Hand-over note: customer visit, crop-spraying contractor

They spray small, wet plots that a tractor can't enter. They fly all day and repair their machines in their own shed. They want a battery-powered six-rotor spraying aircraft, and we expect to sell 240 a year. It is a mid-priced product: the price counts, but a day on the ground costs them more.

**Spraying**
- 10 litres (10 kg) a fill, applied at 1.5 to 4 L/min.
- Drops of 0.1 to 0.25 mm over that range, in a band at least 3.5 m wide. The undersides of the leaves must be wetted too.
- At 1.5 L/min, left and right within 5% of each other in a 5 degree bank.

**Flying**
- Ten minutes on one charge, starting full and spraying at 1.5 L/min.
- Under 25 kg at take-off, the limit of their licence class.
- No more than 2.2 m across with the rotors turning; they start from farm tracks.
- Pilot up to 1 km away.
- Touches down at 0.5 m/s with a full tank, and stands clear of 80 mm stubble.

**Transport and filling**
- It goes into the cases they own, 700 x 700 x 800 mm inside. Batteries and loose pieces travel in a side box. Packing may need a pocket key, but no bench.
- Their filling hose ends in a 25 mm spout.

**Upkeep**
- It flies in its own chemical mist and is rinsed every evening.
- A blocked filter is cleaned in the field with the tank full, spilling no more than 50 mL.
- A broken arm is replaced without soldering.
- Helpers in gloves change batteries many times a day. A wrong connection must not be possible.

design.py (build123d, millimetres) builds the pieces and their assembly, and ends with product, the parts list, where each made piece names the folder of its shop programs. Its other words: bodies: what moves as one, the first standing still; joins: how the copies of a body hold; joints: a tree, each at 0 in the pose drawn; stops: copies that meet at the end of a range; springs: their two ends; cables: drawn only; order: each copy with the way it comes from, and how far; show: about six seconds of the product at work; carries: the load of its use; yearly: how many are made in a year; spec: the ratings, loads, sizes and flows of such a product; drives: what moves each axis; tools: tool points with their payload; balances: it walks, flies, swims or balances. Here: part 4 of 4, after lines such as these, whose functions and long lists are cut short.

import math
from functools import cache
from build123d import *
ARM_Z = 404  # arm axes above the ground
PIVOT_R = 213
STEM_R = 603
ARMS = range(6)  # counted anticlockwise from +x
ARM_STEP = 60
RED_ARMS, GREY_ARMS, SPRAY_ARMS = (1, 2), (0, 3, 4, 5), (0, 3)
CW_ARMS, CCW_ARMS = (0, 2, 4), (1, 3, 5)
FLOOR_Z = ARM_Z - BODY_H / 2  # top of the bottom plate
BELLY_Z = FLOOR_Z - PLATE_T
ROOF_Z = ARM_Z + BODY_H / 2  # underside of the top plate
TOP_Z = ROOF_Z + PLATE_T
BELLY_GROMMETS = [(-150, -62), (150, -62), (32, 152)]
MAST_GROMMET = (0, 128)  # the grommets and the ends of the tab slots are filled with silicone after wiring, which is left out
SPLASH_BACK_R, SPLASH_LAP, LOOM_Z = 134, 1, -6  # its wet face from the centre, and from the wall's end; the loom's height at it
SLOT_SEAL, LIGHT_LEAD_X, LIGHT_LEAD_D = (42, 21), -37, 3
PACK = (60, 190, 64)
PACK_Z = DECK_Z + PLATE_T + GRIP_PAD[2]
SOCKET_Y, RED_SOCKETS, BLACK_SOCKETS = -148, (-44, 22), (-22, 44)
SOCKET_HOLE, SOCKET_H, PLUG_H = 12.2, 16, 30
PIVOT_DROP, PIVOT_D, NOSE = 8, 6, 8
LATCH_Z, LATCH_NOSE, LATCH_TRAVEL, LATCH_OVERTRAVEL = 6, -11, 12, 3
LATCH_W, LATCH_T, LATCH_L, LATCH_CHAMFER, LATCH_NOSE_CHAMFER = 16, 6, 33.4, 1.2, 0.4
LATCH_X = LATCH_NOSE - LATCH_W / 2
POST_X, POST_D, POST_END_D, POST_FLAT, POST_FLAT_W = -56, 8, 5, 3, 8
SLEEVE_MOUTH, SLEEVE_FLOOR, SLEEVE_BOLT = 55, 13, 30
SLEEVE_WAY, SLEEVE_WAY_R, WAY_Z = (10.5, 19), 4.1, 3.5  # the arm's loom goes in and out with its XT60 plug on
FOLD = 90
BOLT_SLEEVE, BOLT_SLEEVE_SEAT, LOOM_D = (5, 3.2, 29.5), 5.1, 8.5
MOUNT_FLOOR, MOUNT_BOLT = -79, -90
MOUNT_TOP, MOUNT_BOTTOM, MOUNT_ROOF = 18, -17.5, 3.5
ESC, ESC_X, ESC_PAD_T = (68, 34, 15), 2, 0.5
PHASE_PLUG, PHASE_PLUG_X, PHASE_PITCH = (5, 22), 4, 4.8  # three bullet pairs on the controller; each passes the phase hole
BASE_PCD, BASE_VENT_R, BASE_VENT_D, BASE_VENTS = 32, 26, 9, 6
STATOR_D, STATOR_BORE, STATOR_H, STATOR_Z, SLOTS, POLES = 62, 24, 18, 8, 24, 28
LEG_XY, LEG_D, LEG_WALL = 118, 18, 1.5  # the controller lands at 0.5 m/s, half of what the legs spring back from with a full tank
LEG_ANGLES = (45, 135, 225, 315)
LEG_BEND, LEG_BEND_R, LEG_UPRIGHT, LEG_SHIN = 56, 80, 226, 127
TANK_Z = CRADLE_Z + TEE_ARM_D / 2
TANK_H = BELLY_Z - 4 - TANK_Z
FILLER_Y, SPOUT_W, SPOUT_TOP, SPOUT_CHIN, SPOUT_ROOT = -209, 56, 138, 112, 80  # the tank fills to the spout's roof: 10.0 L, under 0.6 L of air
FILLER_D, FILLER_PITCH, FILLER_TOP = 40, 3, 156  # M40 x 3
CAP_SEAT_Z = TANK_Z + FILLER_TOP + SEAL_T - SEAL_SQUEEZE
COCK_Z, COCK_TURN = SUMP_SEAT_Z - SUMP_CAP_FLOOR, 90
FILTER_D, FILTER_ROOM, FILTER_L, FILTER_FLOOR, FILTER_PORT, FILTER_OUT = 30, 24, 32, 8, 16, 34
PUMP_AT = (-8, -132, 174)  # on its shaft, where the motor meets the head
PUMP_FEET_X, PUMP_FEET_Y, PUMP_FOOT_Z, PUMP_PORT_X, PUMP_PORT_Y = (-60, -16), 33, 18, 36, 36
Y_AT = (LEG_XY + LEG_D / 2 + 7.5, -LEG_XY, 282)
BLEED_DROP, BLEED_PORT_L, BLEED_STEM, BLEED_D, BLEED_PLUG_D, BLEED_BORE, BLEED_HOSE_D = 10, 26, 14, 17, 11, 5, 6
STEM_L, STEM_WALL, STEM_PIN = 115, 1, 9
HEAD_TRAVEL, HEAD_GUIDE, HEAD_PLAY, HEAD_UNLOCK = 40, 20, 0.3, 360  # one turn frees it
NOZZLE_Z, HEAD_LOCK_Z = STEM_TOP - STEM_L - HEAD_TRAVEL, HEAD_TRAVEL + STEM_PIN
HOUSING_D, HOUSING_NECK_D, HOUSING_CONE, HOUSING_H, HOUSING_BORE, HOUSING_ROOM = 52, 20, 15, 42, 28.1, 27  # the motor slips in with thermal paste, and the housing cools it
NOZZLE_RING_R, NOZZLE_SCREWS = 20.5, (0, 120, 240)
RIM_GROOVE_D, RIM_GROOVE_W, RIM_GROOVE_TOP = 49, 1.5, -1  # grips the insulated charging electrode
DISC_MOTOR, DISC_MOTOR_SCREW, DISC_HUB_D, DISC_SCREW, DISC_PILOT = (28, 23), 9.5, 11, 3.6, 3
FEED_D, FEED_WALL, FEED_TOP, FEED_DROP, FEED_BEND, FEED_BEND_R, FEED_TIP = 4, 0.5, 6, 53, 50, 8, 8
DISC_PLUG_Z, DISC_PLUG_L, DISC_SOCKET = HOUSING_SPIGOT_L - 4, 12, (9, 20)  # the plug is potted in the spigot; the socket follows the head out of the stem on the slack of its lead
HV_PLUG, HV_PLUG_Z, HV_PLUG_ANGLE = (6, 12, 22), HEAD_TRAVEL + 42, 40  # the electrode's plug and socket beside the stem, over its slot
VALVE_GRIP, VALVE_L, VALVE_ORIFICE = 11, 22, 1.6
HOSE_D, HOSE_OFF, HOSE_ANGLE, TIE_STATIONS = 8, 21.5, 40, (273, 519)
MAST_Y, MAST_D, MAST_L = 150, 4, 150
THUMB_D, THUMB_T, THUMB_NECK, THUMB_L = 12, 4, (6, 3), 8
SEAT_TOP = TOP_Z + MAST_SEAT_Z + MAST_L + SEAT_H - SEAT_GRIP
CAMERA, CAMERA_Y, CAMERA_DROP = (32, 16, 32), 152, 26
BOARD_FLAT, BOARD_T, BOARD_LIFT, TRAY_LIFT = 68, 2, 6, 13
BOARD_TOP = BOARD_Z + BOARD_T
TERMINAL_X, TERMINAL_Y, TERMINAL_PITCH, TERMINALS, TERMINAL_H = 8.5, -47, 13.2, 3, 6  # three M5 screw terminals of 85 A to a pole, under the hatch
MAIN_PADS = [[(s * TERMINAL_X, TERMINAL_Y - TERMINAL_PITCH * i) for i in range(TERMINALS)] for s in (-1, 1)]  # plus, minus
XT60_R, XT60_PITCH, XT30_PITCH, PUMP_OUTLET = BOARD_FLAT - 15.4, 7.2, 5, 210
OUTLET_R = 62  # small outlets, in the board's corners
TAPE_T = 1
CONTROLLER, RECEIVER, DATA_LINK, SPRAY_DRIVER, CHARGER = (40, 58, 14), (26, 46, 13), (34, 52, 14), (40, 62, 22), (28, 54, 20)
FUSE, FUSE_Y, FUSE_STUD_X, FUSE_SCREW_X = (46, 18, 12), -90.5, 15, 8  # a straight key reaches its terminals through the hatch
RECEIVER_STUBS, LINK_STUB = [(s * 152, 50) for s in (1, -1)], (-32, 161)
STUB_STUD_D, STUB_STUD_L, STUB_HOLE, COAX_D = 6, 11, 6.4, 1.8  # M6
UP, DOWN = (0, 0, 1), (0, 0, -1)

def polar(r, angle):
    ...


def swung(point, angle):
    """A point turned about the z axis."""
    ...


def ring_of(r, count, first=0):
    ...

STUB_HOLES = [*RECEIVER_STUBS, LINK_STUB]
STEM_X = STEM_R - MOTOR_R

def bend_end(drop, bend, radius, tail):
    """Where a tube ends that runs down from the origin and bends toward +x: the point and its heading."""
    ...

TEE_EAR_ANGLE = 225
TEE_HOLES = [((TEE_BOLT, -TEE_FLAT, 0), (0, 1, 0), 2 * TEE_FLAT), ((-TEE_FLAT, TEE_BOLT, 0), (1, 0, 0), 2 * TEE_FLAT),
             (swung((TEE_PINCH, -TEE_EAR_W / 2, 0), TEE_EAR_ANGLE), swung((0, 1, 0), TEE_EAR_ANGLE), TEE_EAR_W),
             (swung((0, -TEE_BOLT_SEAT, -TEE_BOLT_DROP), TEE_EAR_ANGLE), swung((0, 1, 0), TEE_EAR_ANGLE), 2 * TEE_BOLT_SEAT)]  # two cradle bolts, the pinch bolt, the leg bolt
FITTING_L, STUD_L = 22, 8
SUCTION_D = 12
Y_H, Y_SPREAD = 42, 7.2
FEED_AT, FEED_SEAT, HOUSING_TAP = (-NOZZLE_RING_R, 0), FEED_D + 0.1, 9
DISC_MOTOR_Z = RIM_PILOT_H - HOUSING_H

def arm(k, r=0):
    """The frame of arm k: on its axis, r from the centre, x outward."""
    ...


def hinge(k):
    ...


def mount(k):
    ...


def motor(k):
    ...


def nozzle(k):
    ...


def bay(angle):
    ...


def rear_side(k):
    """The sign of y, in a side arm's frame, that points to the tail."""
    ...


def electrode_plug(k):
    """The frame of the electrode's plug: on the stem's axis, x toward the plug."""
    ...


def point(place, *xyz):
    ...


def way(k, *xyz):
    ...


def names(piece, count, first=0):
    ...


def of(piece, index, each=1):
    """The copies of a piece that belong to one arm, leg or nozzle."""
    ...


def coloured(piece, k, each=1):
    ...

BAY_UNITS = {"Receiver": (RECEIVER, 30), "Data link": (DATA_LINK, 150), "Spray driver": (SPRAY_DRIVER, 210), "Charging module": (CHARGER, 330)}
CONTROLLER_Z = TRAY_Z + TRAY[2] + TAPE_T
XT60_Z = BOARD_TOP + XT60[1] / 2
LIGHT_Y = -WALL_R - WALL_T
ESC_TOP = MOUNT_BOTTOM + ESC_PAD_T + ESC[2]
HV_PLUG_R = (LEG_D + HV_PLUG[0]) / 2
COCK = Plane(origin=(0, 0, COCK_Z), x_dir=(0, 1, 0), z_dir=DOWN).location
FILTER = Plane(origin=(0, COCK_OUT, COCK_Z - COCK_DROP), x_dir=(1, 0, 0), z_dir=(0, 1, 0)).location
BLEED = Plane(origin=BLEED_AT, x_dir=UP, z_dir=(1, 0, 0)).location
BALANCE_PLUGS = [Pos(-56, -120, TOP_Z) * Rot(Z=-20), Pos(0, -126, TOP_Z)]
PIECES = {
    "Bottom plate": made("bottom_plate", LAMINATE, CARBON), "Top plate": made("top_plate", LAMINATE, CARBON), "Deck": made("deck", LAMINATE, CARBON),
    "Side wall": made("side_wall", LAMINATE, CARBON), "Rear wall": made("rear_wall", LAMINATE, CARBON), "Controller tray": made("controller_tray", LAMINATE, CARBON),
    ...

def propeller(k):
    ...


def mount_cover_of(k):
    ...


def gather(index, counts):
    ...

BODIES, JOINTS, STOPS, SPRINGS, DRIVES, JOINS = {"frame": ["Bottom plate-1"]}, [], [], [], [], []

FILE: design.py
for k in ARMS:
    n = k + 1
    (sleeve_copy,), cheek_copy = coloured("Hinge sleeve", k), coloured("Hinge cheek", k, 2)[0]
    BODIES[f"arm {n}"] = [sleeve_copy, *coloured("Motor mount", k), *mount_cover_of(k), *gather(k, {
        "Arm tube": 1, "Pinch screw": 4, "Tube bolt": 2, "Tube nut": 2, "Cover screw": 4, "Thermal pad": 1, "Speed controller": 1, "Motor base": 1, "Motor screw": 4,
        "Lead bush": 1, "Bolt sleeve": 2, "Phase plugs": 1, "Stator": 1, "Bearing outer ring": 2})]
    BODIES[f"rotor {n}"] = propeller(k) + gather(k, {"Motor shaft": 1, "Motor bell": 1, "Magnet ring": 1, "Bearing inner ring": 2, "Shaft washer": 1, "Shaft screw": 1,
                                                     "Wave washer": 1, "Prop adapter": 1, "Adapter screw": 2, "Prop plate": 1, "Prop screw": 4})
    stowed = {f"head lock {SPRAY_ARMS.index(k) + 1}": HEAD_UNLOCK, f"head {SPRAY_ARMS.index(k) + 1}": HEAD_TRAVEL} if k in SPRAY_ARMS else {}
    BODIES[f"latch {n}"] = gather(k, {"Latch bar": 1, "Latch screw": 1, "Latch knob": 2, "Knob screw": 2})
    JOINTS += [
        {"name": f"latch {n}", "type": "slide", "on": "frame", "moves": f"latch {n}", "at": point(hinge(k), LATCH_X, 0, LATCH_Z), "axis": way(k, -1, 0, 0), "range": [0, LATCH_TRAVEL]},
        {"name": f"fold {n}", "type": "hinge", "on": "frame", "moves": f"arm {n}", "at": point(hinge(k), 0, 0, -PIVOT_DROP), "axis": way(k, 0, 1, 0), "range": [0, FOLD],
         "after": {**stowed, f"latch {n}": LATCH_TRAVEL}, "holds_by": [f"Latch bar-{n}", sleeve_copy], "lifted": True},
        {"name": f"rotor {n}", "type": "hinge", "on": f"arm {n}", "moves": f"rotor {n}", "at": point(motor(k), 0, 0, STATOR_Z), "axis": DOWN if k in CW_ARMS else UP}]
    STOPS += [{"joint": f"fold {n}", "at": at, "between": [sleeve_copy, cheek_copy]} for at in (0, FOLD)]
    STOPS += [{"joint": f"latch {n}", "at": at, "between": [f"Latch bar-{n}", copy]} for at, copy in ((0, sleeve_copy), (LATCH_TRAVEL, cheek_copy))]
    SPRINGS += [{"copy": f"Latch spring-{n}", "from": ["frame", point(hinge(k), POST_X + POST_FLAT, 0, LATCH_Z)], "to": [f"latch {n}", point(hinge(k), LATCH_NOSE - LATCH_W, 0, LATCH_Z)]}]
    # 140 rpm/V is 0.068 N m an ampere: 21 A rated, and the controller's limit of 33 A is the peak. The propeller takes 1.19 N m for 39 N in full hover
    # (3,450 rpm, 83% of rated) and 2.25 N m for 73 N (4,700 rpm at 38 V, 1.85 times the take-off weight). Each bell is balanced with putty, which is left out
    DRIVES += [{"joint": f"rotor {n}", "by": [f"Stator-{n}", f"Magnet ring-{n}"], "rated": 1.44, "peak": 2.25, "speed": 28200}]
    JOINS += [[f"Arm tube-{n}", sleeve_copy, "clamp"], [f"Arm tube-{n}", *coloured("Motor mount", k), "clamp"],
              [f"Stator-{n}", f"Motor base-{n}", "glue"], [f"Magnet ring-{n}", f"Motor bell-{n}", "glue"], [f"Motor shaft-{n}", f"Motor bell-{n}", "press"],
              [f"Thermal pad-{n}", *mount_cover_of(k), "glue"], [f"Speed controller-{n}", f"Thermal pad-{n}", "glue"],
              [f"Arm socket-{n}", "Power board-1", "solder"], [f"Phase plugs-{n}", f"Speed controller-{n}", "glue"], [f"Lead bush-{n}", *coloured("Motor mount", k), "press"],
              [f"Arm plug-{n}", f"Arm socket-{n}", "press"]]  # sprung contacts, pulled by hand
    JOINS += [[f"Spring post-{n}", copy, "glue"] for copy in coloured("Hinge cheek", k, 2)]  # retaining compound; its shoulders lie between the cheeks
    JOINS += [[copy, f"Arm tube-{n}", "glue"] for copy in of("Bolt sleeve", k, 2)]
    JOINS += [[f"Splash guard-{n}", copy, "glue"] for copy in coloured("Hinge cheek", k, 2)]
    JOINS += [[ring, f"Motor base-{n}", "press"] for ring in of("Bearing outer ring", k, 2)]
for i, k in enumerate(SPRAY_ARMS):
    n = i + 1
    BODIES[f"arm {k + 1}"] += gather(4 + i, {"Tube socket": 1, "Socket screw": 3, "Socket bolt": 1, "Socket nut": 1}) + gather(i, {
        "Nozzle stem": 1, "Hose tie": 2, "Electrode plug": 1, "Electrode socket": 1, "Stem tie": 1, "Stem bush": 1})
    BODIES[f"head {n}"] = gather(i, {"Nozzle housing": 1, "Nozzle rim": 1, "Rim screw": 5, "Disc motor": 1, "Feed tube": 1, "Nozzle valve": 1, "Feed screw": 1, "Bonding screw": 1,
                                     "Disc plug": 1, "Disc socket": 1})
    BODIES[f"head lock {n}"] = of("Nozzle screw", i)
    BODIES[f"disc {n}"] = gather(i, {"Disc rotor": 1, "Spray disc": 1, "Disc fan": 1, "Disc screw": 2})
    JOINTS += [
        {"name": f"head {n}", "type": "slide", "on": f"arm {k + 1}", "moves": f"head {n}", "at": point(nozzle(k), 0, 0, HEAD_LOCK_Z), "axis": UP, "range": [0, HEAD_TRAVEL],
         "after": {f"head lock {n}": HEAD_UNLOCK}, "holds_by": [f"Nozzle screw-{n}", f"Nozzle stem-{n}"]},
        {"name": f"head lock {n}", "type": "screw", "on": f"head {n}", "moves": f"head lock {n}", "at": point(nozzle(k), 0, LEG_D / 2, HEAD_LOCK_Z), "axis": way(k, 0, 1, 0),
         "pitch": 0.5, "range": [0, 360 * THUMB_L / 0.5], "comes_out": True},
        {"name": f"disc {n}", "type": "hinge", "on": f"head {n}", "moves": f"disc {n}", "at": point(nozzle(k), 0, 0, DISC_MOTOR_Z), "axis": UP}]
    STOPS += [{"joint": f"head {n}", "at": at, "between": [f"{piece}-{n}", f"Nozzle stem-{n}"]} for at, piece in ((0, "Nozzle screw"), (HEAD_TRAVEL, "Nozzle housing"))]
    # 0.75 L/min leaves the 60 mm lip at 31 m/s in drops of 0.13 mm, and takes 0.013 N m with the fan; at 2 L/min the disc slows, and the drops are 0.2 mm.
    DRIVES += [{"joint": f"disc {n}", "by": [f"Disc motor-{n}", f"Disc rotor-{n}"], "rated": 0.02, "peak": 0.04, "speed": 60000}]
    JOINS += [[f"Stem bush-{n}", f"Stem cover-{n}", "press"], [f"Disc plug-{n}", f"Nozzle housing-{n}", "glue"],
              [f"Disc socket-{n}", f"Disc plug-{n}", "press"], [f"Electrode plug-{n}", f"Electrode socket-{n}", "press"],  # sprung contacts, pulled by hand
              [f"Nozzle valve-{n}", f"Feed tube-{n}", "press"]]  # a push-in collet, released by hand
    JOINS += [[f"Stem tie-{n}", f"{held}-{n}", "tie"] for held in ("Nozzle stem", "Electrode socket")]
    JOINS += [[tie, f"Arm tube-{k + 1}", "tie"] for tie in of("Hose tie", i, 2)]
BODIES |= {"pump shaft": ["Pump rotor-1"], "cap": ["Filler cap-1", "Cap seal-1"], "sump cock": ["Cock plug-1"], "bleed": ["Bleed plug-1"]}
JOINTS += [{"name": "pump", "type": "hinge", "on": "frame", "moves": "pump shaft", "at": PUMP_AT, "axis": (1, 0, 0)},
           {"name": "cap", "type": "screw", "on": "frame", "moves": "cap", "at": (0, FILLER_Y, CAP_SEAT_Z), "axis": UP, "pitch": FILLER_PITCH, "range": [0, 1800], "comes_out": True}]
for name, place, axis, pair in (("sump cock", COCK, DOWN, ["Cock plug-1", "Sump cock-1"]), ("bleed", BLEED, (-1, 0, 0), ["Bleed plug-1", "Bleed valve-1"])):
    JOINTS += [{"name": name, "type": "hinge", "on": "frame", "moves": name, "at": point(place, 0, 0, 0), "axis": axis, "range": [0, COCK_TURN], "holds_by": pair}]  # its seals grip the plug
    STOPS += [{"joint": name, "at": at, "between": pair} for at in (0, COCK_TURN)]
DRIVES += [{"joint": "pump", "by": ["Pump motor-1", "Pump rotor-1"], "rated": 0.13, "peak": 0.3, "speed": 18000}]
TAPED = [f"{name}-1" for name in BAY_UNITS] + ["Flight controller-1"]
JOINS += [[f"Rubber foot-{n}", f"Leg-{n}", "press"] for n in (1, 2, 3, 4)] + [[f"Corner tee-{n}", f"Leg-{n}", "clamp"] for n in (1, 2, 3, 4)]
JOINS += [[tape_copy, unit, "glue"] for tape_copy, unit in zip(names("Foam tape", len(TAPED)), TAPED)]
JOINS += [[tape_copy, floor, "glue"] for tape_copy, floor in zip(names("Foam tape", len(TAPED)), ["Bottom plate-1"] * len(BAY_UNITS) + ["Controller tray-1"])]
for n in (1, 2):
    JOINS += [[f"Tank pad-{n}", "Bottom plate-1", "glue"], [f"Grip pad-{n}", "Deck-1", "glue"], [f"Pack guard-{n}", f"Pack-{n}", "glue"],
              [f"Red plug-{n}", f"Red socket-{n}", "press"], [f"Black plug-{n}", f"Black socket-{n}", "press"],  # sprung contacts, pulled by hand
              [f"Plug housing-{n}", f"Red plug-{n}", "glue"], [f"Plug housing-{n}", f"Black plug-{n}", "glue"],
              [f"Balance plug-{n}", "Top plate-1", "rests"]]  # it hangs on its pack's lead
    JOINS += [[strap_copy, held, "tie"] for strap_copy in of("Pack strap", n - 1, 2) for held in (f"Pack-{n}", "Deck-1")]  # hook and loop, opened by hand
JOINS += [[tie, held, "tie"] for tie, fitting in zip(names("Leg tie", 2), ("Y fitting-1", "Bleed valve-1")) for held in ("Leg-4", fitting)]
JOINS += [["Bleed valve-1", "Y fitting-1", "press"],  # a push-in collet, released by hand
          ["Hatch seal-1", "Hatch lid-1", "glue"], ["Slot seal-1", "Rear wall-1", "glue"],
          ["Antenna seat-1", "Mast rod-1", "glue"],  # rod, seat and antenna are bonded in a jig that holds the antenna's lead opposite the rod's flat
          ["Status light-1", "Rear wall-1", "glue"], ["Antenna-1", "Antenna seat-1", "glue"],  # both on double-sided tape
          ["Filler neck-1", "Tank-1", "weld"], ["Sump neck-1", "Tank-1", "weld"]]


# ---- Order of assembly
def put(copies, side=UP, travel=40):
    return {"put": [copies] if isinstance(copies, str) else list(copies), "from": list(side), "travel": travel}


def group(name, *steps):
    return {"group": name, "steps": list(steps)}


def start(*copies):
    return {"put": list(copies)}


def laid(copies, how):
    return {"put": list(copies), "in_place": how}


def arm_steps(k):
    n, inward, outward, left, right = k + 1, way(k, -1, 0, 0), way(k, 1, 0, 0), way(k, 0, 1, 0), way(k, 0, -1, 0)
    cheeks_, shims, knobs, knob_screws = coloured("Hinge cheek", k, 2), of("Pivot shim", k, 2), of("Latch knob", k, 2), of("Knob screw", k, 2)
    bolts, nuts, bolt_sleeves, pinches = of("Tube bolt", k, 2), of("Tube nut", k, 2), of("Bolt sleeve", k, 2), of("Pinch screw", k, 4)
    low, top = zip(of("Bearing outer ring", k, 2), of("Bearing inner ring", k, 2))
    stem_socket = [put(of("Tube socket", 4 + SPRAY_ARMS.index(k)), DOWN), put(of("Socket screw", 4 + SPRAY_ARMS.index(k), 3)),
                   put(of("Stem bush", SPRAY_ARMS.index(k)))] if k in SPRAY_ARMS else []
    return [
        group(f"bell {n}", start(f"Motor bell-{n}"), put(f"Motor shaft-{n}", UP, 50), put(f"Magnet ring-{n}", DOWN)),
        group(f"motor {n}", start(f"Motor base-{n}"), put(low, DOWN), put(top), put(f"Stator-{n}"), put(f"Wave washer-{n}"), put(f"@bell {n}"),
              put(f"Shaft washer-{n}", DOWN), put(f"Shaft screw-{n}", DOWN)),
        group(f"cover {n}", start(*mount_cover_of(k)), *stem_socket, put(f"Thermal pad-{n}"), put(f"Speed controller-{n}"), put(f"Phase plugs-{n}")),
        group(f"tube {n}", start(f"Arm tube-{n}"), put(bolt_sleeves, left)),
        group(f"latch {n}", start(f"Latch bar-{n}"), put(f"Latch spring-{n}", inward), put(f"Spring post-{n}", inward), put(f"Latch screw-{n}", inward)),
        group(f"hinge {n}", start(cheeks_[0]), put(f"@latch {n}", right, 50), put(cheeks_[1], right), put(coloured("Hinge sleeve", k), outward, 50), put(shims, DOWN),
              put(f"Pivot pin-{n}", left), put(f"Pivot washer-{n}", right), put(f"Pivot screw-{n}", right),
              put(knobs[0], left), put(knob_screws[0], left), put(knobs[1], right), put(knob_screws[1], right)),
        group(f"arm {n}", start(*coloured("Motor mount", k)), put(f"@motor {n}"), put(of("Motor screw", k, 4), DOWN, 50), put(f"Lead bush-{n}", DOWN, 50),
              put(f"@cover {n}", DOWN), put(of("Cover screw", k, 4), DOWN),
              put(f"@tube {n}", inward, 60), put(bolts[1], right, 50), put(nuts[1], left), put(pinches[2:]),
              put(f"@hinge {n}", inward, 60), put(bolts[0], left, 50), put(nuts[0], right), put(pinches[:2], left))]


def nozzle_steps(i, k):
    n, left, right = i + 1, way(k, 0, 1, 0), way(k, 0, -1, 0)
    rim_screws = of("Rim screw", i, 5)
    return [
        group(f"disc drive {n}", start(f"Nozzle rim-{n}"), put([f"Disc motor-{n}", f"Disc rotor-{n}"], UP, 50), put(rim_screws[:2], DOWN)),
        group(f"head {n}", start(f"Nozzle housing-{n}"), put(f"Disc plug-{n}", DOWN, 130), put(f"@disc drive {n}", DOWN), put(rim_screws[2:], DOWN), put(f"Feed tube-{n}", DOWN, 80),
              put(f"Feed screw-{n}", way(k, -1, 0, 0)), put(f"Bonding screw-{n}", way(k, 1, 0, 0)),
              put(f"Spray disc-{n}", DOWN), put(f"Disc fan-{n}", DOWN), put(of("Disc screw", i, 2), DOWN), put(f"Disc socket-{n}")),
        put(f"Nozzle stem-{n}", DOWN), put(f"Socket bolt-{5 + i}", left), put(f"Socket nut-{5 + i}", right),
        put(f"@head {n}", DOWN, 60), put(f"Nozzle screw-{n}", left), put(f"Nozzle valve-{n}"),
        put([f"Electrode socket-{n}", f"Electrode plug-{n}"], way(k, *polar(1, 180 + HV_PLUG_ANGLE * rear_side(k)), 0), 20), laid([*of("Hose tie", i, 2), f"Stem tie-{n}"], "tied")]


def tee_bolt_steps(i):
    """The four bolts of one corner, each followed by its nut."""
    heads = [*of("Cradle bolt", i, 2), f"Tee bolt-{i + 1}", f"Leg bolt-{i + 1}"]
    ways = [swung(along, LEG_ANGLES[i] - TEE_EAR_ANGLE) for _, along, _ in TEE_HOLES]
    return [step for head, nut_copy, along in zip(heads, of("Tee nut", i, 4), ways) for step in (put(head, [-v for v in along], 30), put(nut_copy, along, 8))]


def tee_washer_steps(i):
    along = swung(TEE_HOLES[2][1], LEG_ANGLES[i] - TEE_EAR_ANGLE)
    return [put(copy, [s * v for v in along], 8) for copy, s in zip(of("Tee washer", i, 2), (-1, 1))]


ORDER = [
    start("Bottom plate-1"), put(names("Spacer", 12), UP, 20), put(names("Spacer screw", 12), DOWN), put(names("Tube socket", 4), DOWN), put(names("Socket screw", 12)),
    put(names("Grommet", 3)), put("Camera bracket-1", DOWN), put(names("Bracket bolt", 2), DOWN), put(names("Bracket nut", 2)),
    put("Camera-1", DOWN), put("Camera screw-1", (1, 0, 0), 20), put("Camera screw-2", (-1, 0, 0), 20),
    put([*names("Receiver antenna", 2), "Link antenna-1"], DOWN), put(names("Antenna nut", len(STUB_HOLES))),
    group("board", start("Power board-1"), put(names("Arm socket", 6))),
    put(names("Stack bolt", 4) + names("Post bolt", 2), DOWN), put(names("Board spacer", 6)), put("@board", UP, 60), put(names("Tray spacer", 4)), put("Controller tray-1"), put(names("Stack nut", 6)),
    put(names("Foam tape", len(TAPED))), put(TAPED), put("Main fuse-1"), put(names("Fuse screw", 2), DOWN),
    *[step for k in ARMS for step in (*arm_steps(k), put(f"@arm {k + 1}", UP, 100), put(of("Fork screw", k, 4), DOWN), put(f"Arm plug-{k + 1}", way(k, 1, 0, 0), 12))],
    group("rear wall", start("Rear wall-1"), put("Slot seal-1", (0, 1, 0), 20), put("Status light-1", (0, -1, 0), 20)),
    put(names("Side wall", 5)), put("@rear wall"), put(names("Splash guard", 6), UP, 50),
    group("roof", start("Top plate-1"), put(names("Red socket", 2) + names("Black socket", 2)), *[put(copy, DOWN) for copy in names("Panel nut", 4)], put("Grommet-4"),
          put("Mast foot-1"), put(names("Mast bolt", 2)), put(names("Mast nut", 2), DOWN)),
    put("@roof", UP, 60), put(names("Top screw", 42)),  # the sockets' eight leads are then screwed to fuse and board through the hatch
    group("lid", start("Hatch lid-1"), put("Hatch seal-1", DOWN)), put("@lid"), put(names("Deck riser", 6)),
    group("tank", start("Tank-1"), put("Filler neck-1"), put("Sump neck-1", DOWN), put("Sump seal-1", DOWN), put("Sump cap-1", DOWN),
          put(["Sump cock-1", "Cock plug-1"], DOWN), put("Filter head-1", (0, 1, 0)), put("Strainer-1", (0, 1, 0)), put("Filter bowl-1", (0, 1, 0))),
    put(names("Tank pad", 2), DOWN), put("@tank", DOWN, 170),
    group("cradle front", start("Cradle tube-1"), put("Corner tee-1", (1, 0, 0)), put("Corner tee-2", (-1, 0, 0))),
    group("cradle rear", start("Cradle tube-3"), put("Pump clamp-1", (-1, 0, 0), 60), put("Pump clamp-2", (1, 0, 0), 150), put(names("Clamp screw", 2), DOWN),
          put("Corner tee-3", (-1, 0, 0)), put("Corner tee-4", (1, 0, 0))),
    group("cradle", start("Cradle tube-2", "Cradle tube-4"), put("@cradle front", (0, 1, 0)), put("@cradle rear", (0, -1, 0)), *[step for i in range(4) for step in tee_bolt_steps(i)[:4]],
          put(["Pump motor-1", "Pump head-1", "Pump switch-1", "Pump rotor-1"], DOWN), put(names("Pump screw", 4), DOWN),
          put("Inlet fitting-1", (0, -1, 0)), put("Outlet fitting-1", (0, 1, 0))),
    put("@cradle", DOWN, 130), put(names("Leg", 4), DOWN, 200),
    *[step for i, a in enumerate(LEG_ANGLES) for step in (
        put(f"Socket bolt-{i + 1}", swung((0, 1, 0), a)), put(f"Socket nut-{i + 1}", swung((0, -1, 0), a), 10), *tee_bolt_steps(i)[6:], *tee_washer_steps(i), *tee_bolt_steps(i)[4:6],
        put(f"Rubber foot-{i + 1}", swung(bend_end(LEG_UPRIGHT, LEG_BEND, LEG_BEND_R, LEG_SHIN)[1], a)))],
    group("manifold", start("Y fitting-1"), put(["Bleed valve-1", "Bleed plug-1"], DOWN)), put("@manifold", (1, 0, 0)), laid(names("Leg tie", 2), "tied"),
    *[step for i, k in enumerate(SPRAY_ARMS) for step in nozzle_steps(i, k)],
    group("deck", start("Deck-1"), put(names("Grip pad", 2)), put(["Pack-1", "Pack guard-1"]), put(["Pack-2", "Pack guard-2"]), laid(names("Pack strap", 4), "threaded")),
    put("@deck"), put(names("Deck screw", 6)),
    *[step for n in (1, 2) for step in (group(f"plugs {n}", start(f"Plug housing-{n}"), put([f"Red plug-{n}", f"Black plug-{n}"])), put(f"@plugs {n}"))],
    put(names("Balance plug", 2)),
    put("Mast rod-1"), put("Thumb screw-1", (0, 1, 0)), put("Antenna seat-1"), put("Antenna-1"),
    group("cap", start("Filler cap-1"), put("Cap seal-1", DOWN)), put("@cap"),
    put(names("Prop adapter", 6)), put(names("Adapter screw", 12)), put(names("Propeller CW", 3) + names("Propeller CCW", 3)), put(names("Prop plate", 6)), put(names("Prop screw", 24), UP, 50)]


# ---- Cables and hoses
# Rail 44.4 V (50.4 V full; 69 A in hover, 130 A rated, 205 A at most and for seconds): two packs in series through a 150 A slow fuse, shrouded 150 A bullet plugs and sockets
#   and 8 AWG leads; from each end socket three 12 AWG tails of one length, with ring lugs, to three 85 A terminals (68 A each at the peak) of the varnished power board, whose planes are sized for the peak.
#   The fuse is rated no higher than anything behind it: it bears 205 A (137%) for over a minute, while ten seconds of it warm a bullet pair by 22 K and a lead by 30 K.
#   A pack's leads are 70 long, and the other pack's nearer socket lies 85 away: no pack in its straps reaches both ends of the series link.
#   Nor does a loose one: its plugs sit 22 apart in one housing, and the link's sockets 44 apart.
#   Rotor motors 1-6, 33 A peak: a 100 A speed controller in each mount; XT60, two 14 AWG leads in the arm's sleeved loom, three phase leads with bullet plugs.
#   Spray driver, 3.2 A rated and 6.7 A peak through a 10 A fuse: gives the pump 12 V 5 A (11.5 A peak) by a two-core lead down the left rear leg,
#   disc motors 1-2 12 V 2.5 A (5 A peak) each by two cores through arm and stem, and the charging module 12 V 0.25 A only while it sprays in flight.
#   The module's lead runs beside each hose and through a plug to an insulated ring, sealed at its end, over the disc's lip; the liquid is the other pole,
#   and reaches minus through feed tube, feed screw, housing, bonding screw, the disc motor's case and 100 kilohms, so no metalwork carries the packs' minus.
# Rail 12 V 1 A: fused step-down regulator on the power board.
#   Spray driver's logic 0.2 A, camera 0.2 A.
# Rail 5 V 1.5 A: fused step-down regulator on the power board.
#   Flight controller, and from it antenna and compass, status light, receiver, data link, the six throttle leads and the spray command.
#   A third core brings the controller a sixteenth of the packs' voltage: it warns by light and data link at 43.2 V, returns at 42.6 V and lands at 42 V.
#   Coaxial leads join the receiver to its two antennas, and the data link to its one.
# There are no brakes or encoders, and no stop button: the pilot disarms by radio, then pulls the pack plugs.
# Signal leads, the pump's and the camera's have two or more cores in one sheath; small plugs and the camera's optional video sender are left out
def run(d, finish, *legs, first=None, last=None):
    """A cable through (body, place, points) legs; first and last are its headings at the two ends."""
    stops = [(body, Vector(point(place, *p))) for body, place, points in legs for p in points]
    through = []
    for i, (body, at) in enumerate(stops):
        before = (at - stops[i - 1][1]).normalized() if i else Vector()
        after = (stops[i + 1][1] - at).normalized() if i < len(stops) - 1 else Vector()
        heading = Vector(first) if first and not i else Vector(last) if last and i == len(stops) - 1 else before + after
        through.append([body, list(at), [round(v, 4) for v in heading.normalized()]])
    return {"d": d, "finish": finish, "through": through}


def twin(d, *legs, first=None):
    """The red and the black core of a supply lead, side by side."""
    return [run(d, colour, *[(body, Pos(s * d / 3, s * d / 3, s * d / 3) * place, points) for body, place, points in legs], first=first) for s, colour in ((1, RED_WIRE), (-1, BLACK_WIRE))]


def fixed(*points):
    return ("frame", Pos(), points)


def through_arm(k, y, z):
    """The way of a lead that lies at y, z in the loom: through the splash guard, between the cheeks, under the latch, over the pivot and both bolt sleeves, into the mount.
    Its waves in the tube are the fold's slack."""
    lie, link = Pos(0, y, z), f"arm {k + 1}"
    return [("frame", hinge(k) * lie, [(SPLASH_BACK_R - PIVOT_R + x, 0, LOOM_Z) for x in (-6, 3)] + [(-45, 0, -5), (-16, 0, -1.8)]),
            (link, hinge(k) * lie, [(8, 0, 2.5), (SLEEVE_BOLT, 0, 7.5), (70, 0, 6)] + [(102 + 44 * i, 8 * (-1) ** i, 3.5) for i in range(5)]),
            (link, mount(k) * lie, [(-130, 0, 6), (MOUNT_BOLT, 0, 7.5), (-68, 0, WAY_Z)])]


RED_WIRE, BLACK_WIRE, WHITE_WIRE, HOSE = "#d8261c rubber", "black rubber", "#e8e8e0 rubber", "clear"
ESC_IN, ESC_OUT, ESC_Z = ESC_X - ESC[0] / 2, ESC_X + ESC[0] / 2, MOUNT_BOTTOM + 9
PORT_Z, PORT_X, PORT_Y = CONTROLLER_Z + CONTROLLER[2] / 2, CONTROLLER[0] / 2, CONTROLLER[1] / 2 - 2
OUTLET_Z, ELECTRODE_Z = BOARD_TOP + 7, RIM_GROOVE_TOP - RIM_GROOVE_W / 2 - HOUSING_H


def unit_port(name, end, offset=0):
    """Two points of a lead that enters a unit in the bay at one of its ends."""
    size, angle = BAY_UNITS[name]
    return ("frame", bay(angle), [(offset, end * (size[1] / 2 + 6), TAPE_T + size[2] / 2), (offset, end * (size[1] / 2 - 2), TAPE_T + size[2] / 2)])


def leaving(leg):
    return (leg[0], leg[1], leg[2][::-1])


def outlet(angle):
    return (*polar(OUTLET_R, angle), OUTLET_Z)


CABLES = []
for k in ARMS:
    link, plug = f"arm {k + 1}", Rot(Z=ARM_STEP * k) * Pos(BOARD_FLAT + 12, 0, XT60_Z)
    for s, colour in ((1, RED_WIRE), (-1, BLACK_WIRE)):
        CABLES += [run(3.4, colour, ("frame", plug, [(0, s * 3.6, 0), (20, s * 3.4, 0.5)]), *through_arm(k, s * 1.75, -1), (link, mount(k), [(-48, s * 5, -5), (ESC_IN, s * 8, ESC_Z)]))]
    CABLES += [run(LOOM_D, "black fabric", *through_arm(k, 0, 0))]  # the braided sleeve round this arm's leads
    side, ahead = (round(v) for v in (math.copysign(1, polar(1, ARM_STEP * k)[0]), polar(1, ARM_STEP * k)[1]))
    port = [(side * 13, ahead * PORT_Y, PORT_Z), (side * 17, ahead * 42, PORT_Z)] if ahead else [(side * PORT_X, 0, PORT_Z), (side * 48, 0, PORT_Z)]
    CABLES += [run(2.2, WHITE_WIRE, fixed(*port), ("frame", arm(k), [(95, -1.5, 4)]), *through_arm(k, -1.2, 1.9), (link, mount(k), [(-48, -1, 0), (ESC_IN, 0, ESC_Z + 3)]))]
    plug_z, plug_end = ESC_TOP + PHASE_PLUG[0] / 2, PHASE_PLUG[1] / 2
    for (x, y), lane in zip(ring_of(1.5, 3), (0, PHASE_PITCH, -PHASE_PITCH)):  # the phase leads loop back over the controller, so that the cover can be let down
        CABLES += [run(2.4, BLACK_WIRE, (link, mount(k), [(ESC_OUT, lane, ESC_Z - 2), (ESC_OUT + 7, lane, ESC_Z + 5), (ESC_OUT, lane, plug_z + 3), (PHASE_PLUG_X + plug_end, lane, plug_z)]),
                       first=way(k, 1, 0, 0)),
                   run(2.4, BLACK_WIRE, (link, mount(k), [(PHASE_PLUG_X - plug_end, lane, plug_z), (x - BASE_VENT_R + 6, 2 * y, plug_z + 3)]
                                         + [(x - BASE_VENT_R, y, z) for z in (MOUNT_TOP - 6, MOUNT_TOP - 4, MOUNT_TOP + STATOR_Z - 3)]), first=way(k, -1, 0, 0))]

for i, k in enumerate(SPRAY_ARMS):
    link, head, s, rear = f"arm {k + 1}", f"head {i + 1}", (1, -1)[i], rear_side(k)
    to_arm = [(-80, -98, 410), (-40, -110, 413), (40, -110, 413), (70, -76, 416), (84, -30, 412), (100, -8, 407), (116, 0, 401)] if k == 0 else [(-114, -16, 397), (-117, -5, 399)]
    coil = [(*polar(5.4, 90 * j), HEAD_TRAVEL + STEM_L - 24 - 2.4 * j) for j in range(13)]  # 75 of slack; it closes up round the socket when the head is pushed up
    CABLES += twin(1.4, leaving(unit_port("Spray driver", s, -10)), fixed(*to_arm), *through_arm(k, 1.5, 2),
                   (link, mount(k), [(-54, 0.5, 1), (STEM_X, 0, -11), (STEM_X, 0, -15), (STEM_X, 0, -28), (STEM_X, 0, -31), (STEM_X + 4, 0, -43)]),
                   (link, nozzle(k), coil[:7]), (head, nozzle(k), coil[7:] + [(0, 0, DISC_PLUG_Z + DISC_PLUG_L + DISC_SOCKET[1] - 0.5)]))
    CABLES += twin(1.4, (head, nozzle(k), [(0, -1.3, DISC_PLUG_Z + 0.5), (0, -1.3, HEAD_LOCK_Z - 3), (0, 0, DISC_MOTOR_Z + DISC_MOTOR[1] - 0.5)]))
    hy, hz = rear * HOSE_OFF * math.sin(math.radians(HOSE_ANGLE)), -HOSE_OFF * math.cos(math.radians(HOSE_ANGLE))
    y_top = (Y_AT[0], Y_AT[1] + s * Y_SPREAD, Y_AT[2] + Y_H)
    climb = [(144, -101, 348), (163, -80, 368)] if k == 0 else [(133, -134, 346), (112, -150, 366), (70, -149, 372), (0, -148, 372), (-80, -149, 372), (-128, -138, 368), (-154, -102, 368)]
    CABLES += [run(HOSE_D, HOSE, fixed((*y_top[:2], y_top[2] - 12), y_top, *climb, (s * 196, -44, 373), (s * 228, -25, 381)),
                   (link, arm(k), [(TIE_STATIONS[0] - 12, hy + rear * 1.5, hz - 1), (TIE_STATIONS[0] + 4, hy, hz), (400, hy, hz), (TIE_STATIONS[1], hy, hz), (552, hy * 0.7, hz - 8),
                                   (STEM_R - NOZZLE_RING_R - 3, 0, -56)]),
                   (head, nozzle(k), [(*FEED_AT, FEED_TOP + VALVE_L + 5), (*FEED_AT, FEED_TOP + VALVE_L - 13)]))]
    gx, gy = BELLY_GROMMETS[1 - i]
    to_hole = [leaving(unit_port("Charging module", 1, 6)), fixed((143, -34, 399), (gx, gy + 12, 399))] if k == 0 else [
        leaving(unit_port("Charging module", -1, 6)), fixed((86, -99, 410), (46, -110, 422), (-46, -110, 422), (-116, -80, 416), (gx + 6, gy - 6, 408))]
    CABLES += [run(1.6, WHITE_WIRE, *to_hole, fixed((gx + s * 2, gy, 388), (gx + s * 2, gy, 376), (s * 164, -58, 367), (s * 196, -37, 371), (s * 228, -20, 377)),
                   (link, arm(k), [(TIE_STATIONS[0] - 8, rear * 8.5, -28), (TIE_STATIONS[0] + 20, rear * 9, -20), (400, rear * 8.5, -16), (TIE_STATIONS[1] - 15, rear * 7.5, -21.5), (552, rear * 4, -25),
                                   (STEM_R - NOZZLE_RING_R - 2, -rear * 6, -56)]),
                   (link, electrode_plug(k), [(HV_PLUG_R, 0, HV_PLUG[1] + HV_PLUG[2] - 0.5)]), last=DOWN),
               run(1.6, WHITE_WIRE, (link, electrode_plug(k), [(HV_PLUG_R, 0, 0.5)]),
                   (head, electrode_plug(k) * Pos(Z=-HV_PLUG_Z), [(HV_PLUG_R + 5, 0, 2), (HOUSING_D / 2 + 1.1, 0, -HOUSING_CONE), (HOUSING_D / 2 + 1.1, 0, -HOUSING_H + 8),
                                                                  (HOUSING_D / 2 + 1.1, 0, ELECTRODE_Z + 1)]), first=DOWN),
               run(1.6, BLACK_WIRE, (head, nozzle(k), [(*polar(RIM_GROOVE_D / 2 + 0.9, 180 + rear * (HV_PLUG_ANGLE + 22 * j)), ELECTRODE_Z) for j in range(17)]))]

PUMP_X, PUMP_Y, PUMP_Z = PUMP_AT
PORT = PUMP_X + PUMP_PORT_X
PLUG_TOP, SOCKET_FOOT, PACK_END = TOP_Z + SOCKET_H + PLUG_H, TOP_Z - 14, -PACK[1] / 2

MAIN_TAILS = [[(38, -130, 396), (29, -96, 402), (20, -66, 405)],
              [(42, -129, 393), (37, -98, 395), (33, -80, 405), (22, -64, 401)],
              [(46, -128, 391), (52, -104, 389), (40, -88, 391), (27, -79, 400)]]  # the tails to the nearer terminals bow out further
CABLES += [
    run(SUCTION_D, HOSE, ("frame", FILTER, [(FILTER_OUT + x, 0, FILTER_PORT) for x in (-14, 0, 5)]),
        fixed((76, 0, 122), (78, -90, 118), (76, -170, 120), (68, -226, 146), (PORT + 8, -214, PUMP_Z - 2), *[(PORT, PUMP_Y - PUMP_PORT_Y - FITTING_L + y, PUMP_Z) for y in (-5, 0, 14)])),
    run(HOSE_D, HOSE, fixed(*[(PORT, PUMP_Y + PUMP_PORT_Y + FITTING_L + y, PUMP_Z) for y in (-14, 0, 4)], (52, -48, 164), (100, -60, 166), (132, -98, 190), (137, -114, 222)),
        ("frame", BLEED, [(-BLEED_PORT_L - 2, 0, 0), (13 - BLEED_PORT_L, 0, 0)])),
    run(BLEED_HOSE_D, HOSE, ("frame", BLEED, [(x, BLEED_PORT_L + y, 0) for x, y in ((0, -13), (0, 0), (0, 4), (-22, 24), (-80, 26))]), last=DOWN),
    run(4, BLACK_WIRE, leaving(unit_port("Spray driver", -1, 8)), fixed((-152, -36, 400), (-152, -52, 404), (-149, -62, 390), (-149, -62, 374), (-143, -96, 332), (-134, -120, 290), (-128, -140, 232),
                                                                       (-116, -140, 194), (PUMP_X - 80, PUMP_Y, PUMP_Z + 12))),
    *[run(4, colour, fixed((x, SOCKET_Y, SOCKET_FOOT), *[(s * a, y, z) for a, y, z in tail], (*pad, BOARD_TOP + TERMINAL_H + 2)), first=DOWN)
      for colour, x, s, pads in zip((RED_WIRE, BLACK_WIRE), (RED_SOCKETS[0], BLACK_SOCKETS[1]), (-1, 1), MAIN_PADS) for tail, pad in zip(MAIN_TAILS, pads)],
    *[run(6, colour, fixed((x, SOCKET_Y, SOCKET_FOOT), (s * 19, -128, 394), (s * FUSE_STUD_X, FUSE_Y - 4, FLOOR_Z + FUSE[2] + 3)), first=DOWN, last=(0, 1, 0))
      for colour, x, s in ((BLACK_WIRE, BLACK_SOCKETS[0], -1), (RED_WIRE, RED_SOCKETS[1], 1))],
    *[run(6, colour, fixed((x, PACK_END, PACK_Z + 51), (x, SOCKET_Y + 22, PLUG_TOP + 22), (x, SOCKET_Y, PLUG_TOP)), first=(0, -1, 0.2), last=DOWN)
      for colour, xs in ((RED_WIRE, RED_SOCKETS), (BLACK_WIRE, BLACK_SOCKETS)) for x in xs],
    run(3, RED_WIRE, fixed((-54, PACK_END, PACK_Z + 50), (-57, -110, PACK_Z + 30)), ("frame", BALANCE_PLUGS[0], [(0, 7, 3.5)])),
    run(3, RED_WIRE, fixed((12, PACK_END, PACK_Z + 50), (7, -108, PACK_Z + 30)), ("frame", BALANCE_PLUGS[1], [(0, 7, 4)])),
    *twin(1.6, fixed(outlet(90), (0, 54, 412), (0, 40, PORT_Z), (0, PORT_Y, PORT_Z)), first=UP),
    run(1.6, WHITE_WIRE, fixed((0, OUTLET_R + 4, OUTLET_Z), (-3, 56, 415), (-3, 40, PORT_Z), (-3, PORT_Y, PORT_Z)), first=UP),
    *twin(2, fixed(outlet(PUMP_OUTLET), (-62, -42, 410), (-78, -84, 404)), unit_port("Spray driver", 1, -2), first=UP),
    *twin(1.6, fixed(outlet(150), (-66, 26, 410), (-104, -12, 408)), unit_port("Spray driver", -1, -2), first=UP),
    *twin(1.6, leaving(unit_port("Spray driver", 1, 13)), fixed((-98, -104, 399), (-78, -97, 404), (-40, -114, 408), (40, -114, 408), (76, -99, 402), (94, -103, 397)), unit_port("Charging module", -1, -6)),
    run(4, BLACK_WIRE, fixed(outlet(30), (54, 44, 410), (36, 110, 410), (32, 146, 398), (*BELLY_GROMMETS[2], 386), (*BELLY_GROMMETS[2], 374),
                             (30, 150, 353), (CAMERA[0] / 2, CAMERA_Y - 3, 342)), first=UP, last=(-1, 0, 0)),
    run(3, BLACK_WIRE, fixed((0, MAST_Y - 30, SEAT_TOP + 4), (0, MAST_Y - 36, SEAT_TOP - 5), (0, MAST_Y - 15, SEAT_TOP - 21), (0, MAST_Y - 7, SEAT_TOP - 42),
                             (0, MAST_Y - 5, SEAT_TOP - 65), (0, MAST_Y - 6, TOP_Z + 75), (0, MAST_Y - 10, TOP_Z + 45), (*MAST_GROMMET, TOP_Z + 12),
                             (*MAST_GROMMET, ROOF_Z - 2), (4, 114, 410), (8, 80, 412), (6, PORT_Y, PORT_Z)), first=(0, -1, 0)),
    run(LIGHT_LEAD_D, BLACK_WIRE, fixed((-17, LIGHT_Y - 4.5, ARM_Z), (-29, LIGHT_Y - 6, ARM_Z), (LIGHT_LEAD_X, LIGHT_Y, ARM_Z), (LIGHT_LEAD_X, LIGHT_Y + 2, ARM_Z), (LIGHT_LEAD_X, LIGHT_Y + 8, ARM_Z), (-33, -148, ARM_Z),
                                        (-26, -130, 408), (-10, -110, 418), (-2, -84, 414), (0, -PORT_Y, PORT_Z)), first=(-1, 0, 0)),
    run(2, WHITE_WIRE, fixed((PORT_X, 10, PORT_Z), (50, 24, PORT_Z + 2), (80, 84, 406)), unit_port("Receiver", 1), first=(1, 0, 0)),
    run(2, WHITE_WIRE, fixed((-PORT_X, 10, PORT_Z), (-50, 24, PORT_Z + 2), (-78, 86, 406)), unit_port("Data link", -1), first=(-1, 0, 0)),
    run(2, WHITE_WIRE, fixed((-PORT_X, -10, PORT_Z), (-50, -24, PORT_Z + 2), (-82, -92, 410)), unit_port("Spray driver", 1, 8), first=(-1, 0, 0)),
    *[run(COAX_D, BLACK_WIRE, fixed((*stub, BELLY_Z + STUB_STUD_L), *route), port, first=UP) for stub, route, port in (
        (RECEIVER_STUBS[0], [(152, 45, 403), (149, 34, 405), (142, 28, 398), (134, 33, 391)], unit_port("Receiver", -1)),
        (RECEIVER_STUBS[1], [(-148, 53, 406), (-118, 68, 417), (-55, 88, 421), (0, 90, 421), (50, 96, 420), (73, 98, 413), (87, 104, 401), (99, 102, 392)], unit_port("Receiver", 1, 6)),
        (LINK_STUB, [(-32, 155, 405), (-36, 134, 413), (-48, 108, 414), (-68, 96, 413), (-85, 100, 403), (-97, 103, 393)], unit_port("Data link", -1, 6)))]]

ROTORS = [f"rotor {k + 1}" for k in ARMS]
product = {
    "name": "Ten-litre six-rotor crop sprayer",
    "yearly": 240,
    "pieces": PIECES,
    "bodies": BODIES,
    "joins": JOINS,
    "joints": JOINTS,
    "stops": STOPS,
    "springs": SPRINGS,
    "drives": DRIVES,
    "tools": [{"on": "Tank-1", "at": [0, 0, TANK_Z + TANK_H / 2], "payload_kg": 10}],  # the liquid
    "balances": True,  # it flies; at rest it stands on its legs
    "cables": CABLES,
    "order": ORDER,
    "show": [
        {"move": {**{f"latch {k + 1}": LATCH_TRAVEL for k in ARMS}, "head lock 1": HEAD_UNLOCK, "head lock 2": HEAD_UNLOCK}, "seconds": 0.3},
        {"move": {**{f"fold {k + 1}": 25 if k in SPRAY_ARMS else 30 for k in ARMS}, "head 1": HEAD_TRAVEL, "head 2": HEAD_TRAVEL}, "seconds": 0.9},
        {"move": {**{f"fold {k + 1}": 0 for k in ARMS}, "head 1": 0, "head 2": 0}, "seconds": 0.9},
        {"move": {**{f"latch {k + 1}": 0 for k in ARMS}, "head lock 1": 0, "head lock 2": 0}, "seconds": 0.3},
        {"move": {name: 360 for name in ROTORS}, "seconds": 1},
        {"move": {**{name: 2520 for name in ROTORS}, "pump": 1800, "disc 1": 2880, "disc 2": 2880}, "seconds": 3, "steady": True}],
    "carries": [{"on": ["Tank-1"], "newtons": 100}],
    "spec": {
        "grams": 13500,  # 10.5 kg of aircraft and two packs of 1.5 kg
        "volts": 44.4,
        "loads": [{"on": "Motor base-1", "newtons": 73, "way": UP, "at": point(motor(0), 0, 0, STATOR_Z)},  # full thrust, the same on each arm
                  {"in": "Tank-1", "bar": 0.02}],  # the head of a full tank, whose cap is vented
        "flows": [{"of": "water", "bar": 0.02, "in": (0, FILLER_Y, TANK_Z + FILLER_TOP - 4), "out": point(FILTER, FILTER_OUT - 4, 0, FILTER_PORT), "bore": 6,
                   "open": {"sump cock": 0}, "shut": {"sump cock": COCK_TURN}},
                  {"of": "water", "bar": 3.6, "in": point(BLEED, 4 - BLEED_PORT_L, 0, 0), "out": point(BLEED, 0, BLEED_PORT_L - 4, 0), "bore": 3,
                   "open": {"bleed": COCK_TURN}, "shut": {"bleed": 0}},
                  *[{"of": "water", "bar": 3.6, "in": point(nozzle(k), *FEED_AT, FEED_TOP + VALVE_L - 10), "bore": 1.2,  # 2 L/min through valve and orifice
                     "out": point(nozzle(k) * Pos(*FEED_AT, FEED_TOP), *bend_end(FEED_DROP, FEED_BEND, FEED_BEND_R, FEED_TIP - 2)[0])} for k in SPRAY_ARMS]]},
}
